**Hand-over after the visit: base for the size 70 soft gripper**

The customer packs fruit and baked goods with robots. They need the round base flange that carries a pneumatic gripper's soft silicone fingers under the robot's adapter and passes air to them.

- **Volume and cost:** 2,000 a year. Works cost 30 euros at most, with tooling spread over three years.
- **Size and mass:** within 100 mm diameter and 30 mm height; at most 200 g.
- **Load:** 0.5 kg of product, carried at up to 15 g, with its centre of mass 50 mm below the base.
- **Air:** 2 bar to close the fingers, slight vacuum to open them. At 2 bar the way through must be no narrower than an 8 mm hole. Vacuum must not shut it.
- **Adapter (fixed):** flat face 70 mm across, with an 8 mm air hole in the centre. Bolt pattern of ISO 9409-1-50-4-M6: four M6 on a 50 mm circle, without pilot or dowel on our side. The bolts reach 6 to 7.5 mm into our base and are tightened to 2.5 N m.
- **Finger unit (fixed):** a silicone moulding whose 3 mm thick collar ends in an inward lip, 3.5 mm thick, with a bead 2.7 mm wide and 6 mm high. Its moulder will match the collar's diameter and the lip's slope to our drawing. The fingers' air openings lie on a 56 mm circle.
- **Washing:** daily, with water at 60 °C and food-plant cleaner. Once mounted, the base may show no screw, open thread or pocket where soil can sit. What food can touch must be of food-contact grade.
- **Changing fingers:** done at the workbench with hand tools. Fitters line the fingers up with the base by eye, so whatever comes off must go back at one angle only.

# The design

**What pulls on the base**

The payload gives 0.5 kg × 9.81 × (15 + 1) = 78 N, taken as 80 N. Air pulls harder. On a collar 82.6 mm across inside, 2 bar gives 0.2 MPa × 5,360 mm² = 1,070 N, which tries to drag the finger unit off its seat. So the rim sees about 1,150 N on a grip, and the lip must stay tight throughout. The base has no driven axis. Its only motion is the opening of the clamp.

**Pinching the lip with nothing to see**

Two halves pinch the lip in a groove. A housing bolts to the adapter, and a clamp disc is drawn up to it from below. I estimate about 1,200 N to squeeze the lip.

A bayonet would need no screws. But with silicone friction near 0.5 it takes 1,200 N × 0.5 × 0.04 m = 24 N m to turn, and it twists the lip. Screws from below would have their heads in the pressurised air, each needing a seal, with the finger unit covering them.

So four M4 screws enter from the mounting face, where the adapter hides them. The price is that the adapter must come off before a finger change. The brief puts that job at the bench.

**The groove**

The lip lies between two parallel 30° cones, 2.5 mm apart. That takes 1.0 mm from its 3.5 mm, or 29% before the halves yield. After edge rounding, the flat lands face each other over about 2.1 mm of slope. They start at the groove's mouth, so the ribbed space between the halves stays dry.

The bead drops into a channel behind a ridge about 3.6 mm high. A ring under the housing ends 6.5 mm above the channel's floor. It roofs the 6 mm bead, so pressure can't roll it out.

The disc is 82.6 mm across. With the 3 mm collar over it, that makes 88.6 mm, level with the housing's 88.5 mm skirt.

**Stiff halves at 2,000 a year**

Halves milled from acetal need no moulds, but every piece pays for machining on both sides. Left solid, they hold about 120 cm³: 120 × 1.41 = 169 g, plus 40 g of metal, which breaks the 200 g limit. Coring them saves mass, but acetal has only about a third of the stiffness of glass-filled PBT, and the rim must not sag.

Both halves are therefore injection moulded in white PBT-GF30, a hydrolysis-stabilised food-contact grade. Their two single-cavity moulds, and a third for the edge seal, are spread over 6,000 bases.

Moulding asks for even walls and draft. The housing has a 3.6 mm wall, a 4.5 mm skirt and ribs 2 mm thick at the root. The disc has a 4 mm floor and beams 2.8 mm thick that rise to 13.5 mm and run from the bosses to the wall inside the bead's channel. The housing's mould parts where the skirt is widest, about 16 mm below the mounting face, clear of every sealing face.

**Keeping screw force off the plastic**

Tightened to 1.5 N m, an M4 screw can pull 1.5 / (0.2 × 0.004) = 1,875 N. Under an 8 mm head round a 4.5 mm hole, that is 1,875 / 34 = 55 MPa on plastic for years, and it would creep.

Instead, each screw bears on a stainless sleeve moulded into the housing and draws a threaded insert in the disc against the sleeve's other end. The metal stop sets the groove's width, whatever the torque.

The screws carry a locking patch against the robot's shaking, and it may use up 0.9 N m. With poor lubrication, 0.6 / (0.28 × 0.004) = 535 N is left. Against that stand:

- the lip, 1,200 / 4 = 300 N
- air, which presses the disc up as hard as it drags the fingers down, except over the spigot's seal: 0.2 × 174 / 4 = 9 N
- the payload thrown sideways, 80 N × 67.5 mm / 34 mm = 159 N on the worst screw

The sum is 468 N, which leaves 67 N a screw for the mass of the fingers and disc.

The disc's inserts are phosphor bronze, which doesn't gall on stainless screws. They are blind, so no air escapes up the threads.

**Bolting to the adapter**

Four stainless M6 inserts sit flush in the mounting face, with 9 mm of full thread for bolts that reach 7.5 mm. Each bolt pulls 2.5 / (0.2 × 0.006) = 2,080 N. If the adapter misses the insert's face, a buried flange passes this to the plastic over 55 mm², at 38 MPa. That creeps too, so the insert's height needs a tolerance that keeps its face from lying below the plastic.

**Two seals on one face**

A 15.5 × 2 O-ring in a groove 1.5 mm deep holds the air in, squeezed by 24%. A second O-ring near the edge would leave an open crevice outside it. So a silicone lip is moulded onto the housing right out to the 66 mm neck. It stands 0.3 mm proud on a 0.9 mm seat, and the adapter squeezes it by 0.3 / 1.2 = 25%. Behind it the screws and inserts stay dry.

**The air's way down**

A spigot on the disc slides into the 12 mm port with 0.24 mm of play on diameter and guides the disc. Its bore is 9 mm at the narrowest. An 11.5 × 2 O-ring seals it in the housing's hub.

Under vacuum the silicone is sucked against the disc. Six channels, 5 mm wide and 0.7 mm deep, lead from the outlet to a ring on the fingers' 56 mm circle and stay open.

**One angle only**

Four screws would fit at four angles. A key in the port and a slot in the spigot allow one, but they meet only in the last 3 mm. An 18 mm tall post on the disc's floor therefore enters a pocket between two housing ribs 8 mm before home. At any of the other three angles it stands on a rib. The screws reach only 6 mm past the stop, so they can't start.

**How the height adds up**

The housing's hub and insert bosses reach 17 mm down. Under the hub come 1 mm of air and 8.5 mm for the disc's floor with its low ribs: 26.5 mm in all.

**Bought parts and services**

Bought are two EPDM O-rings and four M4 × 12 stainless screws with low heads and T15 sockets. The heads lie 1 mm below the face. There is no cable or hose; air comes through the adapter.

**Assembly and service**

1. Mould the housing round its inserts and sleeves, then the edge seal onto the housing. Mould the disc round its inserts.
2. Roll the greased O-ring onto the spigot and stretch the finger unit's lip over the disc's rim.
3. Turn the housing until the post finds its pocket, and push it down onto the lip.
4. Drive the screws crosswise to 1.5 N m, lay in the port O-ring and test for leaks.

For a finger change, two turns give 1.4 mm and free the lip; nearly nine release the screws.

**Check against the brief**

- Diameter 100 mm: met, 88.5 mm.
- Height 30 mm: met, 27 mm over the free O-ring.
- Mass 200 g: met by estimate, about 170 g; to be weighed.
- Payload at 15 g: not shown. The 67 N left a screw must still carry the fingers and disc, and the lip's force is an estimate; get the fingers' mass from the buyer, measure the lip and redo the sum before release, then test.
- 2 bar: to be tested. I estimate 20% of squeeze left on the lip once creep has halved the plastic's stiffness. Stress peaks near 62 MPa where the disc's beams meet the bosses, against about 130 MPa of strength, but only 80 MPa across a weld line. These are short-term values; fatigue, lasting load and 60 °C have yet to be worked out for the beams.
- Air passage: met in the spigot, with a 9 mm bore against 8 mm. Under the disc, 2 bar must also lift the silicone by about 0.5 mm round the 18 mm outlet recess; to be tested. Under vacuum the channels should stay open, which is to be tested, but they offer at most 6 × 5 × 0.7 = 21 mm² against the 50 mm² of an 8 mm hole, so the fingers open more slowly.
- Adapter: met; four M6 on 50 mm, 9 mm of thread for 7.5 mm of bolt, and a 66 mm seal within the 70 mm face.
- Finger unit: met; the 2.5 mm groove grips the 3.5 mm lip, and a channel 2.9 mm wide and 6.5 mm high takes the 2.7 × 6 mm bead.
- Washing: no screw or thread shows once fingers and adapter are on. The adapter overhangs the neck by 2 mm, above an open, rounded groove that drains outward; whether it washes clean is to be tested, as is life in 60 °C cleaner.
- Food contact: specified for the PBT, but not yet for the edge seal's silicone, which needs such a grade too; certificates to be obtained.
- Hand tools: met. The locking patches wear with each change; how many they last is to be tested.
- One angle: met for the disc, missed for the adapter, which comes off too and whose four M6 bolts fit at four angles. Before release both need a feature that sets the angle, which the buyer must first allow, as the brief fixes the adapter and rules out a dowel on our side.
- 30 euros: not costed. Moulded halves and standard O-rings serve it, but three moulds, twelve turned inserts and sleeves, and labour must be priced before release.

One more weak spot is the spigot's O-ring. It is squeezed by 24% as drawn, but by only about 4% with every size at its worst. That is too little to rely on: spigot and gland need closer tolerances, or a thicker cord with a gland to suit.

design.py (build123d, millimetres) builds the pieces and their assembly, and ends with product, the parts list, where each made piece names the folder of its shop programs. Its other words: bodies: what moves as one, the first standing still; joins: how the copies of a body hold; joints: a tree, each at 0 in the pose drawn; after: joints that move first; holds_by: the pair that keeps a setting, or hand, or load; stops: copies that meet at the end of a range; order: each copy with the way it comes from, and how far; show: about six seconds of the product at work; stands: false if it is held, hung or bolted down; mounted: what a wall, door or bench holds; comes_out: pulls right out; part_of: the larger machine; carries: the load of its use; yearly: how many are made in a year; spec: the ratings, loads, sizes and flows of such a product; tools: tool points with their payload.

FILE: design.py
"""Clamping base of a pneumatic soft gripper, size 70, without finger unit and robot adapter.

Four screws draw the clamp disc up to the housing and pinch the lip of a silicone finger unit in
the groove between the two. Air passes from the sealed mounting face through the disc's spigot.
"""
from collections import defaultdict
from math import cos, hypot, radians, sqrt, tan

from build123d import *


# Both mouldings: a white, hydrolysis-stabilised food-contact grade, glass-filled so that the clamp keeps its squeeze
PLASTIC = "PBT-GF30"
HEIGHT = 26.5
WALL = 3.6
RIB = 2  # at the root
DRAFT = 1
FINE_DRAFT = 0.5  # bores, key and spigot
EDGE_R = 0.5
FINE_R = 0.2
ROOT_R = 0.75
LEAD_IN = 0.4

# Mounting face: bolt pattern of ISO 9409-1-50-4-M6, without pilot and dowel; bolts go 6 to 7.5 deep, at 2.5 N m
BOLT_COUNT = 4
MOUNT_PCD = 50
FACE_D = 61

# Housing, outside; depths count from the mounting face
HOUSING_H = 18.2
NECK_D = 66
NECK_R = 2.5
CONE_ANGLE = 20
SHOULDER_D = 88.2
SHOULDER_DEPTH = 6.7
SHOULDER_R = 1.5
SKIRT_TUCK = 1.2
SKIRT_TUCK_ANGLE = 30
SKIRT_R = 3
SKIRT_TIP_R = 0.8

# Housing, inside
FACE_WALL = 4  # under the mounting face and its grooves
FACE_WALL_D = 57
SKIRT_WALL = 4.5  # its end is the clamp's upper land
BEAD_RING_D = 72.4  # roofs the bead's channel, inside the seal line
BEAD_RING_W = 2.4
BEAD_RING_DEPTH = 16
TIE_RING_D = 53  # ties the insert bosses together
RIB_DEPTH = 12.5  # tie ring, and ribs from the hub to the insert bosses
SCREW_RIB_DEPTH = 7.5  # from the hub through the screw bosses
OUTER_RIBS = 16  # from the tie ring to the skirt
OUTER_RIB_DEPTH = 11
HUB_D = 18.4
HUB_DEPTH = 17
MOUNT_BOSS_D = 14.4
MOUNT_BOSS_DEPTH = 17
MOUNT_BOSS_R = 1
SCREW_BOSS_D = 12.4  # on both halves
STOP_DEPTH = 9  # where the disc's inserts meet the sleeves

# Clocking: a post on the disc enters a pocket between two of the housing's ribs, and leads the key into its slot.
# Turned by 90, 180 or 270 degrees it stands on a rib 8 short of home, where the screws, which reach 6, can't start.
POST_D = 4.2
POST_H = 22
POST_TIP_R = 1
POST_ANGLE = 180
POCKET_W = 4.1  # at its floor; with the draft the post has 0.3 of play a side

# Air port, its key, and the face groove round it, in which the adapter squeezes the O-ring by 24%
PORT_D = 12
KEY_W = 2
KEY_H = 1.5
KEY_L = 5.5
KEY_R = 0.3
KEY_ANGLE = 135
PORT_COLLAR_D = 16
PORT_RING_BORE = 15.5  # stretched 3% on the collar, so that it stays in its groove
PORT_RING_CORD = 2
PORT_GROOVE_D = 21
PORT_GROOVE_DEPTH = 1.5

# Radial gland between the halves, the usual static one for a 2 mm cord (1.5 x 2.7), which it squeezes by 24%
SPIGOT_RING_BORE = 11.5
SPIGOT_RING_CORD = 2
GLAND_D = 14.9
GLAND_DEPTH = 8
GLAND_W = 2.7
GLAND_LEAD_L = 1.5
GLAND_LEAD_ANGLE = 20

# Rim seal: self-bonding silicone, moulded onto the housing. Its mould shuts on the mounting face, so the lip stands
# over that face within 0.05 whatever the seat's depth, and the adapter squeezes it by 20 to 30%.
SEAL_FLAT_D = 63
SEAL_PROUD = 0.3
SEAL_SEAT_DEPTH = 0.9
SEAL_LAND = 0.25  # flat on the lip's tip
SEAL_FOOT_D = 63.6
SEAL_FOOT_DEPTH = 2.4

# Clamp: rim and skirt pinch the finger unit's lip between two parallel cones, which begin at the groove's mouth,
# so that every hollow of the halves lies on the dry side
GROOVE_W = 2.5  # laid out for a silicone lip 3.5 thick with a bead of 2.7 x 6
LAND_ANGLE = 30

# Clamp disc; heights count from its underside
DISC_D = 82.6
RIM_R = 2.5
RIM_TOP_R = 1.2
FLOOR = 4
RIM_W = 3.7  # the ridge that the lip's bead hooks behind
BEAD_WALL_D = 67  # inner wall of the bead's channel
BEAD_WALL_W = 2.2
BEAD_WALL_H = 15
BEAM_W = 2.8  # deep ribs that carry the rim's load to the bosses
BEAM_H = 13.5
DISC_RIBS = 8  # low ribs under the housing's hub
DISC_RIB_H = 8.5
SPIGOT_D = 11.8
SPIGOT_BORE = 9
SPIGOT_DEPTH = 2.5
SLOT_PLAY = 0.15
COLLAR_D = 14.7  # carries the O-ring and slides in the gland
OUTLET_R = 1.5
CHANNELS = 6  # air channels under the disc
CHANNEL_W = 5
CHANNEL_DEPTH = 0.7
CHANNEL_RING_D = 56  # over the roots of the fingers
PLENUM_D = 18

# Clamp screws: M4, flat low head of no standard series, ISO 10664 socket size 15, DIN 267-28 locking patch
SCREW_PCD = 34
SCREW_ANGLE = 45
SCREW_D = 4
SCREW_PITCH = 0.7
SCREW_L = 12  # enters its insert by 6
HEAD_D = 8
HEAD_H = 2
HEAD_SUNK = 1
RECESS_D = 9
SOCKET_LOBES = 6
SOCKET_OUTER = 3.35
SOCKET_INNER = 2.4
SOCKET_FLUTE_R = 0.6
SOCKET_MOUTH = 3.5
SOCKET_MOUTH_ANGLE = 30
SOCKET_DEPTH = 1.5
SOCKET_ANGLE = 15

# Moulded-in inserts and sleeves
DRILL_POINT = 140
THREAD_LEAD = 0.1
TAP_LEAD = 3  # pitches by which the tap's tip passes the full thread
INSERT_CHAMFER = 0.3
INSERT_GROOVE_W = 2
INSERT_FOOT = 2  # hexagon beyond the retaining groove
MOUNT_HEX_ANGLE = -15
MOUNT_INSERT = dict(
    d=6, pitch=1, flats=7.5,
    length=15.5, full_thread=9, drilled=13.6, flange_d=11.5, flange_h=1.8,
)
DISC_INSERT = dict(d=SCREW_D, pitch=SCREW_PITCH, flats=7, length=14, full_thread=7.5, drilled=11.5, groove_d=5)
SLEEVE_D = 7  # takes the screw's preload off the plastic
SLEEVE_BORE = 4.5
SLEEVE_GROOVE_D = 6.1

# Worked out
RECESS_DEPTH = HEAD_SUNK + HEAD_H
SLEEVE_L = STOP_DEPTH - RECESS_DEPTH
RIM_H = HEIGHT - HOUSING_H - GROOVE_W
STOP_Z = HEIGHT - STOP_DEPTH
SEAT_Z = HEIGHT - RECESS_DEPTH
BEAM_ASIDE = SCREW_PCD / 2 * cos(radians(SCREW_ANGLE))
SPIGOT_Z = HEIGHT - SPIGOT_DEPTH
COLLAR_Z = HEIGHT - GLAND_DEPTH - GLAND_W
DISC_OUT_TRAVEL = HOUSING_H - SPIGOT_DEPTH
SCREW_OUT_ANGLE = 360 * DISC_OUT_TRAVEL / SCREW_PITCH
HOUSING_PARTING = SKIRT_TUCK - HOUSING_H + SKIRT_R * tan(radians(SKIRT_TUCK_ANGLE / 2))
MOUNT_PLACES = [place * Rot(Z=MOUNT_HEX_ANGLE) for place in PolarLocations(MOUNT_PCD / 2, BOLT_COUNT)]
SCREW_PLACES = list(PolarLocations(SCREW_PCD / 2, BOLT_COUNT, SCREW_ANGLE, rotate=False))


def lean(length, angle=FINE_DRAFT):
    """How far a face at this angle runs sideways over its length."""
    return length * tan(radians(angle))


def section(corners, plane=Plane.XZ):
    """A closed outline through corners (u, v), or (u, v, radius) where they are rounded."""
    with BuildSketch(plane) as sketch:
        with BuildLine():
            Polyline([corner[:2] for corner in corners], close=True)
        make_face()
        for u, v, radius in (corner for corner in corners if len(corner) == 3):
            fillet(sketch.vertices().sort_by_distance((u, v))[0], radius)
    return sketch.sketch


def rib_section(middle, width, root, tip, plane=Plane.XZ):
    """A drafted rib with a rounded tip, from one height to another."""
    half = width / 2 - lean(abs(tip - root), DRAFT)
    return section([(middle - width / 2, root), (middle - half, tip, EDGE_R),
                    (middle + half, tip, EDGE_R), (middle + width / 2, root)], plane)


def rib_star(count, start, end, root, tip, angle=0, aside=0, width=RIB, arc=360):
    """Ribs evenly spaced over an arc, from start to end along a radius or so far aside of it."""
    with BuildPart() as ribs:
        rib = extrude(rib_section(aside, width, root, tip, Plane.YZ.offset(start)), end - start, dir=(1, 0, 0), mode=Mode.PRIVATE)
        with PolarLocations(0, count, angle, arc):
            add(rib)
    return ribs.part


def inside_corners(part, where=lambda point: True):
    """The edges at which two faces meet in a hollow; where picks them by their middles."""
    faces_at = defaultdict(list)
    for face in part.faces():
        for edge in face.edges():
            faces_at[edge].append(face)
    hollows = []
    for edge, faces in faces_at.items():
        middle = edge @ 0.5
        across = faces[0].normal_at(middle) - faces[-1].normal_at(middle)
        if where(middle) and across.length > 0.1 and part.is_inside(middle + across.normalized() * FINE_R):
            hollows.append(edge)
    return hollows


def boss(diameter, root, tip, radius=EDGE_R):
    """A drafted round boss with a rounded end, from one height to another."""
    with BuildPart() as body:
        revolve(section([(0, root), (diameter / 2, root),
                         (diameter / 2 - lean(abs(tip - root), DRAFT), tip, radius), (0, tip)]), Axis.Z)
    return body.part


def flanged_blank(flats, length, flange_d, flange_h, **_):
    """The outside of a mounting insert: the hexagon takes the bolt's torque, the flange its pull."""
    with BuildPart() as blank:
        with BuildSketch():
            RegularPolygon(flats / 2 / cos(radians(30)), 6)
        extrude(amount=-length)
        revolve(section([(0, -length), (flange_d / 2, -length, EDGE_R), (flange_d / 2, flange_h - length, FINE_R),
                         (0, flange_h - length)]), Axis.Z)
    return blank.part


def grooved_blank(flats, length, groove_d, **_):
    """The outside of a disc insert: the hexagon takes the screw's torque, the groove the lip's force."""
    end = flats / 2 - INSERT_CHAMFER
    with BuildPart() as blank:
        with BuildSketch():
            RegularPolygon(flats / 2 / cos(radians(30)), 6)
        extrude(amount=-length)
        with BuildSketch(Plane.XY.offset(INSERT_FOOT - length)):
            Circle(flats)
            Circle(groove_d / 2, mode=Mode.SUBTRACT)
        extrude(amount=INSERT_GROOVE_W, mode=Mode.SUBTRACT)
        revolve(section([(end, -length), (end + INSERT_FOOT, -length), (end + INSERT_FOOT, INSERT_FOOT - length)]),
                Axis.Z, mode=Mode.SUBTRACT)
    return blank.part


def tap_reach(pitch, full_thread):
    """Depth of a blind thread with its run-out."""
    return full_thread + TAP_LEAD * pitch


def closed_insert(blank, d, pitch, full_thread, drilled, **outside):
    """An insert with a blind thread, which lets neither melt nor air through. Its face is at z = 0."""
    core, tapped = (d - pitch) / 2, tap_reach(pitch, full_thread)
    with BuildPart() as insert:
        add(blank(**outside))
        revolve(section([(0, 0), (d / 2 + THREAD_LEAD, 0), (d / 2, -THREAD_LEAD), (d / 2, -tapped), (core, -tapped),
                         (core, -drilled), (0, -drilled - lean(core, 90 - DRILL_POINT / 2))]), Axis.Z, mode=Mode.SUBTRACT)
    return insert.part


def make_mounting_insert():
    return closed_insert(flanged_blank, **MOUNT_INSERT)


def make_disc_insert():
    return closed_insert(grooved_blank, **DISC_INSERT)


def sleeve_blank():
    """The outside of a stop sleeve, alike from both ends."""
    with BuildPart() as blank:
        with BuildSketch():
            Circle(SLEEVE_D / 2)
        extrude(amount=-SLEEVE_L)
        with BuildSketch(Plane.XY.offset(-SLEEVE_L / 2)):
            Circle(SLEEVE_D)
            Circle(SLEEVE_GROOVE_D / 2, mode=Mode.SUBTRACT)
        extrude(amount=INSERT_GROOVE_W / 2, both=True, mode=Mode.SUBTRACT)
    return blank.part


def make_stop_sleeve():
    with BuildPart() as sleeve:
        add(sleeve_blank())
        Hole(SLEEVE_BORE / 2)
        chamfer(sleeve.edges().filter_by(GeomType.CIRCLE).sort_by(SortBy.RADIUS)[:2], INSERT_CHAMFER)
    return sleeve.part


def cone_z(r, beneath=0):
    """Height of the housing's cone at a radius, or of a face so far beneath it."""
    return lean(SHOULDER_D / 2 - r, CONE_ANGLE) - SHOULDER_DEPTH - beneath / cos(radians(CONE_ANGLE))


def land_z(r, above=0):
    """Height of the rim's land over the disc's underside at a radius, or of a face so far above it."""
    return RIM_H + lean(DISC_D / 2 - r, LAND_ANGLE) + above / cos(radians(LAND_ANGLE))


def seal_seat():
    """The corners along which the rim seal is bonded to the housing, from the inside out."""
    return [(FACE_D / 2, 0),
            (FACE_D / 2, -SEAL_FOOT_DEPTH, FINE_R),
            (SEAL_FOOT_D / 2, -SEAL_FOOT_DEPTH, FINE_R),
            (SEAL_FOOT_D / 2, -SEAL_SEAT_DEPTH, FINE_R),
            (NECK_D / 2, -SEAL_SEAT_DEPTH)]


def make_housing():
    """The upper half, with its mounting face at z = 0."""
    skirt = SHOULDER_D / 2 + lean(HOUSING_H - SKIRT_TUCK - SHOULDER_DEPTH, DRAFT)
    skirt_in = SHOULDER_D / 2 - SKIRT_WALL
    land_in = skirt_in + lean(HOUSING_H + cone_z(skirt_in, WALL))
    land_out = DISC_D / 2 + lean(GROOVE_W, LAND_ANGLE / 2)
    ring_out, ring_in = (BEAD_RING_D + BEAD_RING_W) / 2, (BEAD_RING_D - BEAD_RING_W) / 2
    tie_out, tie_in = (TIE_RING_D + RIB) / 2, (TIE_RING_D - RIB) / 2
    ring_lean = lean(BEAD_RING_DEPTH + cone_z(ring_in, WALL), DRAFT)
    tie_lean = lean(RIB_DEPTH - FACE_WALL, DRAFT)
    gland_mouth = GLAND_D / 2 + lean(HUB_DEPTH - GLAND_LEAD_L - GLAND_DEPTH)
    port_end = PORT_D / 2 + lean(GLAND_DEPTH - LEAD_IN)
    with BuildPart() as housing:
        revolve(section([
            # port collar and O-ring groove
            (PORT_D / 2, 0),
            (PORT_COLLAR_D / 2, 0, FINE_R),
            (PORT_COLLAR_D / 2, -PORT_GROOVE_DEPTH, FINE_R),
            (PORT_GROOVE_D / 2, -PORT_GROOVE_DEPTH, FINE_R),
            (PORT_GROOVE_D / 2, 0, FINE_R),
            *seal_seat(),
            # neck, cone and skirt
            (NECK_D / 2, cone_z(NECK_D / 2), NECK_R),
            (SHOULDER_D / 2, -SHOULDER_DEPTH, SHOULDER_R),
            (skirt, SKIRT_TUCK - HOUSING_H, SKIRT_R),
            (skirt - lean(SKIRT_TUCK, SKIRT_TUCK_ANGLE), -HOUSING_H, SKIRT_TIP_R),
            # the clamp's land
            (land_out, -HOUSING_H, SKIRT_TIP_R),
            (land_in, land_z(land_in, GROOVE_W) - HEIGHT, EDGE_R),
            (skirt_in, cone_z(skirt_in, WALL)),
            # bead ring
            (ring_out, cone_z(ring_out, WALL)),
            (ring_out - ring_lean, -BEAD_RING_DEPTH, EDGE_R),
            (ring_in + ring_lean, -BEAD_RING_DEPTH, EDGE_R),
            (ring_in, cone_z(ring_in, WALL)),
            # the wall follows the neck
            (FACE_D / 2, cone_z(FACE_D / 2, WALL), WALL),
            (FACE_WALL_D / 2, -FACE_WALL, ROOT_R),
            # tie ring
            (tie_out, -FACE_WALL),
            (tie_out - tie_lean, -RIB_DEPTH, EDGE_R),
            (tie_in + tie_lean, -RIB_DEPTH, EDGE_R),
            (tie_in, -FACE_WALL),
            # hub with the gland
            (HUB_D / 2, -FACE_WALL),
            (HUB_D / 2 - lean(HUB_DEPTH - FACE_WALL, DRAFT), -HUB_DEPTH, EDGE_R),
            (gland_mouth + lean(GLAND_LEAD_L, GLAND_LEAD_ANGLE), -HUB_DEPTH),
            (gland_mouth, GLAND_LEAD_L - HUB_DEPTH),
            (GLAND_D / 2, -GLAND_DEPTH, FINE_R),
            (port_end + LEAD_IN, -GLAND_DEPTH),
            (port_end, LEAD_IN - GLAND_DEPTH),
        ]), Axis.Z)

        # bosses and ribs, rounded at their roots
        with PolarLocations(MOUNT_PCD / 2, BOLT_COUNT):
            add(boss(MOUNT_BOSS_D, -WALL, -MOUNT_BOSS_DEPTH, MOUNT_BOSS_R))
        with PolarLocations(SCREW_PCD / 2, BOLT_COUNT, SCREW_ANGLE):
            add(boss(SCREW_BOSS_D, -WALL, -STOP_DEPTH))
        add(rib_star(BOLT_COUNT, HUB_D / 2 - EDGE_R, TIE_RING_D / 2, -WALL, -SCREW_RIB_DEPTH, SCREW_ANGLE))
        hub_to_boss = (GLAND_D / 2 + FINE_R, MOUNT_PCD / 2, -WALL, -RIB_DEPTH)
        step = 360 / BOLT_COUNT
        add(rib_star(BOLT_COUNT - 1, *hub_to_boss, POST_ANGLE + step, arc=360 - step))
        for side in (-1, 1):  # the pocket for the disc's post
            add(rib_star(1, *hub_to_boss, POST_ANGLE, aside=side * (POCKET_W + RIB) / 2))
        rib_end = skirt_in + SKIRT_WALL / 4
        under_cone = revolve(section([(0, cone_z(0, WALL / 3)), (skirt, cone_z(skirt, WALL / 3)),
                                      (skirt, -HOUSING_H), (0, -HOUSING_H)]), Axis.Z, mode=Mode.PRIVATE)
        add(rib_star(OUTER_RIBS, TIE_RING_D / 2, rib_end, -WALL, -OUTER_RIB_DEPTH) & under_cone)
        fillet(inside_corners(housing.part, lambda point: point.Z < -WALL), ROOT_R)

        # key in the port
        with BuildSketch(Plane.XY.rotated((0, 0, KEY_ANGLE))):
            with Locations((PORT_D / 2, 0)):
                RectangleRounded(2 * KEY_H, KEY_W, KEY_R)
        key = extrude(amount=-KEY_L, taper=FINE_DRAFT, mode=Mode.PRIVATE)
        add(key.fillet(FINE_R, key.edges().group_by(Axis.Z)[0]))
        fillet(inside_corners(housing.part, lambda point: hypot(point.X, point.Y) < GLAND_D / 2), FINE_R)

        # screw recesses
        mouth = RECESS_D / 2 + 2 * EDGE_R
        recess = revolve(section([(0, EDGE_R), (mouth, EDGE_R), (mouth, 0), (RECESS_D / 2, 0, EDGE_R),
                                  (RECESS_D / 2 - lean(RECESS_DEPTH, DRAFT), -RECESS_DEPTH, FINE_R), (0, -RECESS_DEPTH)]),
                         Axis.Z, mode=Mode.PRIVATE)
        with Locations(SCREW_PLACES):
            add(recess, mode=Mode.SUBTRACT)

        # room of the moulded-in metal
        with Locations(MOUNT_PLACES):
            add(flanged_blank(**MOUNT_INSERT), mode=Mode.SUBTRACT)
        with Locations((0, 0, -RECESS_DEPTH)), Locations(SCREW_PLACES):
            add(sleeve_blank(), mode=Mode.SUBTRACT)
    return housing.part


def make_clamp_disc():
    """The lower half, with its underside at z = 0."""
    rim_out, rim_in = DISC_D / 2 - lean(RIM_H), DISC_D / 2 - RIM_W
    beam_reach = sqrt((BEAD_WALL_D / 2) ** 2 - BEAM_ASIDE ** 2)
    slot_z = HEIGHT - KEY_L - 2 * SLOT_PLAY
    slot_top = KEY_W / 2 + SLOT_PLAY
    slot_floor = slot_top - lean(SPIGOT_Z - slot_z)
    with BuildPart() as disc:
        revolve(section([
            # floor and rim
            (SPIGOT_BORE / 2 + lean(SPIGOT_Z), 0),
            (DISC_D / 2, 0, RIM_R),
            (rim_out, land_z(rim_out), RIM_TOP_R),
            (rim_in, land_z(rim_in), EDGE_R),
            (rim_in - lean(land_z(rim_in) - FLOOR, DRAFT), FLOOR, ROOT_R),
            # collar and spigot
            (COLLAR_D / 2 + lean(COLLAR_Z - FLOOR), FLOOR),
            (COLLAR_D / 2, COLLAR_Z, FINE_R),
            (SPIGOT_D / 2 + lean(SPIGOT_Z - COLLAR_Z), COLLAR_Z, FINE_R),
            (SPIGOT_D / 2, SPIGOT_Z, EDGE_R),
            (SPIGOT_BORE / 2, SPIGOT_Z, KEY_R),
        ]), Axis.Z)

        # bead wall, bosses, beams, ribs and clocking post
        revolve(rib_section(BEAD_WALL_D / 2, BEAD_WALL_W, FLOOR, BEAD_WALL_H), Axis.Z)
        with PolarLocations(SCREW_PCD / 2, BOLT_COUNT, SCREW_ANGLE):
            add(boss(SCREW_BOSS_D, FLOOR, STOP_Z))
        add(rib_star(BOLT_COUNT, -beam_reach, beam_reach, FLOOR, BEAM_H, aside=BEAM_ASIDE, width=BEAM_W))
        add(rib_star(BOLT_COUNT, SCREW_PCD / 2, BEAD_WALL_D / 2, FLOOR, BEAM_H, SCREW_ANGLE, width=BEAM_W))
        add(rib_star(DISC_RIBS, COLLAR_D / 2 - EDGE_R, BEAM_ASIDE, FLOOR, DISC_RIB_H))
        with PolarLocations(BEAM_ASIDE, 1, POST_ANGLE):
            add(boss(POST_D, FLOOR, POST_H, POST_TIP_R))
        fillet(inside_corners(disc.part), ROOT_R)

        # slot for the housing's key
        across_key = Plane.YZ.rotated((0, 0, KEY_ANGLE))
        slot = section([(-slot_top - KEY_R, SPIGOT_Z), (-slot_top, SPIGOT_Z - KEY_R), (-slot_floor, slot_z, KEY_R),
                        (slot_floor, slot_z, KEY_R), (slot_top, SPIGOT_Z - KEY_R), (slot_top + KEY_R, SPIGOT_Z)], across_key)
        extrude(slot, PORT_D, dir=across_key.z_dir, mode=Mode.SUBTRACT)

        # air channels, which the finger unit can't shut under vacuum
        with BuildSketch() as channels:
            Circle((CHANNEL_RING_D + CHANNEL_W) / 2)
            Circle((CHANNEL_RING_D - CHANNEL_W) / 2, mode=Mode.SUBTRACT)
            Circle(PLENUM_D / 2)
            with PolarLocations(CHANNEL_RING_D / 4, CHANNELS, SCREW_ANGLE):
                Rectangle(CHANNEL_RING_D / 2, CHANNEL_W)
            fillet(channels.vertices().filter_by(lambda v: Vector(v).length < CHANNEL_RING_D / 2), OUTLET_R)
        extrude(amount=CHANNEL_DEPTH, mode=Mode.SUBTRACT)
        fillet(inside_corners(disc.part, lambda point: point.Z < RIM_R), EDGE_R)
        fillet(disc.edges().filter_by(GeomType.CIRCLE).sort_by_distance((0, 0, 0))[0], OUTLET_R)

        # room of the moulded-in metal
        with Locations((0, 0, STOP_Z)), Locations(SCREW_PLACES):
            add(grooved_blank(**DISC_INSERT), mode=Mode.SUBTRACT)
    return disc.part


def make_rim_seal():
    """A lip that rises outward, on a foot. Its outer side is free to bulge. The mounting face is at z = 0."""
    with BuildPart() as seal:
        revolve(section([*seal_seat(), (NECK_D / 2, SEAL_PROUD), (NECK_D / 2 - SEAL_LAND, SEAL_PROUD),
                         (SEAL_FLAT_D / 2, 0)]), Axis.Z)
    return seal.part


def o_ring(bore, cord):
    # as sold, neither stretched nor squeezed
    with BuildPart() as ring:
        Torus((bore + cord) / 2, cord / 2)
    return ring.part


def make_port_o_ring():
    return o_ring(PORT_RING_BORE, PORT_RING_CORD)


def make_spigot_o_ring():
    return o_ring(SPIGOT_RING_BORE, SPIGOT_RING_CORD)


def make_clamp_screw():
    """The head bears at z = 0."""
    with BuildPart() as screw:
        revolve(section([(0, HEAD_H), (HEAD_D / 2, HEAD_H, FINE_R), (HEAD_D / 2, 0), (SCREW_D / 2, 0),
                         (SCREW_D / 2, LEAD_IN - SCREW_L), (SCREW_D / 2 - LEAD_IN, -SCREW_L), (0, -SCREW_L)]), Axis.Z)
        with BuildSketch(Plane.XY.offset(HEAD_H)) as socket:
            Circle(SOCKET_OUTER / 2)
            with PolarLocations(SOCKET_INNER / 2 + SOCKET_FLUTE_R, SOCKET_LOBES):
                Circle(SOCKET_FLUTE_R, mode=Mode.SUBTRACT)
            fillet(socket.vertices(), FINE_R)
        extrude(amount=-SOCKET_DEPTH, mode=Mode.SUBTRACT)
        revolve(section([(0, HEAD_H), (SOCKET_MOUTH / 2, HEAD_H),
                         (0, HEAD_H - lean(SOCKET_MOUTH / 2, SOCKET_MOUTH_ANGLE))]), Axis.Z, mode=Mode.SUBTRACT)
    return screw.part


if __name__ == "__main__":
    mounting_insert, disc_insert = make_mounting_insert(), make_disc_insert()
    stop_sleeve, clamp_screw = make_stop_sleeve(), make_clamp_screw()
    assembly = Compound(children=[
        Location((0, 0, HEIGHT)) * make_housing(),  # Housing-1
        Location((0, 0, 0)) * make_clamp_disc(),  # Clamp disc-1
        Location((0, 0, HEIGHT)) * make_rim_seal(),  # Rim seal-1
        Location((0, 0, HEIGHT - PORT_GROOVE_DEPTH + PORT_RING_CORD / 2)) * make_port_o_ring(),  # Port O-ring-1
        Location((0, 0, COLLAR_Z + SPIGOT_RING_CORD / 2)) * make_spigot_o_ring(),  # Spigot O-ring-1
        *[Location((0, 0, HEIGHT)) * place * mounting_insert for place in MOUNT_PLACES],  # Mounting insert
        *[Location((0, 0, SEAT_Z)) * place * stop_sleeve for place in SCREW_PLACES],  # Stop sleeve
        *[Location((0, 0, STOP_Z)) * place * disc_insert for place in SCREW_PLACES],  # Disc insert
        *[Location((0, 0, SEAT_Z)) * place * Rot(Z=-SOCKET_ANGLE) * clamp_screw for place in SCREW_PLACES],  # Clamp screw
    ])

NUMBERS = range(1, BOLT_COUNT + 1)
MOUNTING_INSERTS = [f"Mounting insert-{n}" for n in NUMBERS]
STOP_SLEEVES = [f"Stop sleeve-{n}" for n in NUMBERS]
DISC_INSERTS = [f"Disc insert-{n}" for n in NUMBERS]
CLAMP_SCREWS = [f"Clamp screw-{n}" for n in NUMBERS]
UP, DOWN = [0, 0, 1], [0, 0, -1]
SLACK_ANGLE = 720  # takes the squeeze off the lip


def tapped_hole(d, pitch, full_thread, **_):
    return [{"male": False, "d": d, "pitch": pitch, "from": [0, 0, 0], "to": [0, 0, -full_thread]}]


def screws_at(angle, numbers=NUMBERS):
    return {f"screw {n}": angle for n in numbers}


product = {
    "name": "Clamping base of a pneumatic soft gripper",
    "yearly": 2000,
    "part_of": "soft gripper on a robot's wrist",
    "pieces": {
        "Housing": {"folder": "housing", "material": PLASTIC, "finish": "#e6e6e6 plastic"},
        "Clamp disc": {"folder": "clamp_disc", "material": PLASTIC, "finish": "#e6e6e6 plastic"},
        "Rim seal": {"folder": "rim_seal", "material": "silicone", "finish": "#39659a rubber"},
        "Mounting insert": {"folder": "mounting_insert", "material": "stainless steel 304", "finish": "#e0e0e0 stainless steel",
                            "inside": "stainless steel", "threads": tapped_hole(**MOUNT_INSERT)},
        # Bronze doesn't gall on the stainless screws; it lies in the sealed, dry room between the halves.
        "Disc insert": {"folder": "disc_insert", "material": "phosphor bronze", "finish": "bronze",
                        "threads": tapped_hole(**DISC_INSERT)},
        "Stop sleeve": {"folder": "stop_sleeve", "material": "stainless steel 304", "finish": "stainless steel"},
        "Clamp screw": {"bought": f"low head hexalobular socket screw M{SCREW_D}x{SCREW_L}, T15, stainless A2, with locking patch",
                        "material": "stainless steel 304", "finish": "#f5f5f5 polished stainless steel", "grams": 1.9,
                        "threads": [{"male": True, "d": SCREW_D, "pitch": SCREW_PITCH, "from": [0, 0, 0], "to": [0, 0, -SCREW_L]}]},
        "Port O-ring": {"bought": f"ORING {PORT_RING_BORE}x{PORT_RING_CORD}", "material": "rubber EPDM", "finish": "black rubber"},
        "Spigot O-ring": {"bought": f"ORING {SPIGOT_RING_BORE}x{SPIGOT_RING_CORD}", "material": "rubber EPDM", "finish": "black rubber"},
    },
    "bodies": {
        "housing": ["Housing-1", "Rim seal-1", "Port O-ring-1", *MOUNTING_INSERTS, *STOP_SLEEVES],
        "disc": ["Clamp disc-1", "Spigot O-ring-1", *DISC_INSERTS],
        **{f"screw {n}": [f"Clamp screw-{n}"] for n in NUMBERS},
    },
    "joins": [
        *[["Housing-1", steel, "overmould"] for steel in MOUNTING_INSERTS + STOP_SLEEVES],
        *[["Clamp disc-1", steel, "overmould"] for steel in DISC_INSERTS],
        ["Rim seal-1", "Housing-1", "overmould"],
    ],
    "joints": [
        # All four screws hold the disc, and only while they are in; after that a hand takes it off
        {"name": "clamp", "type": "slide", "on": "housing", "moves": "disc", "at": [0, 0, COLLAR_Z], "axis": DOWN,
         "range": [0, DISC_OUT_TRAVEL], "comes_out": True, "after": screws_at(SCREW_OUT_ANGLE),
         "holds_by": ["Clamp screw-1", "Stop sleeve-1"]},
        # A screw leaves its thread after nine turns, and is only lifted for the rest of its range
        *[{"name": f"screw {n}", "type": "screw", "on": "disc", "moves": f"screw {n}", "pitch": SCREW_PITCH,
           "at": [place.position.X, place.position.Y, STOP_Z], "axis": UP, "range": [0, SCREW_OUT_ANGLE], "comes_out": True}
          for n, place in zip(NUMBERS, SCREW_PLACES)],
    ],
    "stops": [{"joint": "clamp", "at": 0, "between": ["Disc insert-1", "Stop sleeve-1"]}],
    "order": [
        {"put": DISC_INSERTS},
        {"put": ["Clamp disc-1"], "from": DOWN, "travel": HEIGHT},  # not pushed on but moulded round them
        {"put": ["Spigot O-ring-1"], "from": UP, "travel": HEIGHT},
        {"group": "housing", "steps": [
            {"put": MOUNTING_INSERTS + STOP_SLEEVES},
            {"put": ["Housing-1"], "from": DOWN, "travel": HEIGHT},  # not pushed on but moulded round them
            {"put": ["Rim seal-1"], "from": UP, "travel": HEIGHT},  # not pushed in but moulded on
        ]},
        {"put": ["@housing"], "from": UP, "travel": HEIGHT},
        {"put": CLAMP_SCREWS, "from": UP, "travel": HEIGHT},  # crosswise to 1.5 N m, of which the patch takes 0.9 at most
        {"put": ["Port O-ring-1"], "from": UP, "travel": HEIGHT},
    ],
    "show": [
        {"move": screws_at(SLACK_ANGLE), "seconds": 0.8},
        {"move": {"clamp": DISC_OUT_TRAVEL, **screws_at(SCREW_OUT_ANGLE)}, "seconds": 2},
        {"move": {"clamp": 0, **screws_at(SLACK_ANGLE)}, "seconds": 2},
        {"move": screws_at(0, (1, 3)), "seconds": 0.7},
        {"move": screws_at(0, (2, 4)), "seconds": 0.7},
    ],
    # The payload, 0.5 kg at 15 g, hangs in the finger unit and reaches the disc at its rim
    "tools": [{"on": "Clamp disc-1", "at": [0, 0, 0], "payload_kg": 0.5}],
    "carries": [{"on": ["Clamp disc-1"], "newtons": 80}],
    "stands": False,
    "mounted": MOUNTING_INSERTS,
    "spec": {
        "size": [88.5, 88.5, 27],
        "grams": 165,
        "mates": [["Mounting insert-1", "M6"], ["Housing-1", f"PCD {MOUNT_PCD}"]],
        "loads": [{"in": "Clamp disc-1", "bar": 2}],
        "flows": [{"of": "air", "bar": 2, "in": [0, 0, HEIGHT - 1], "out": [0, 0, FLOOR], "bore": 8}],
    },
}
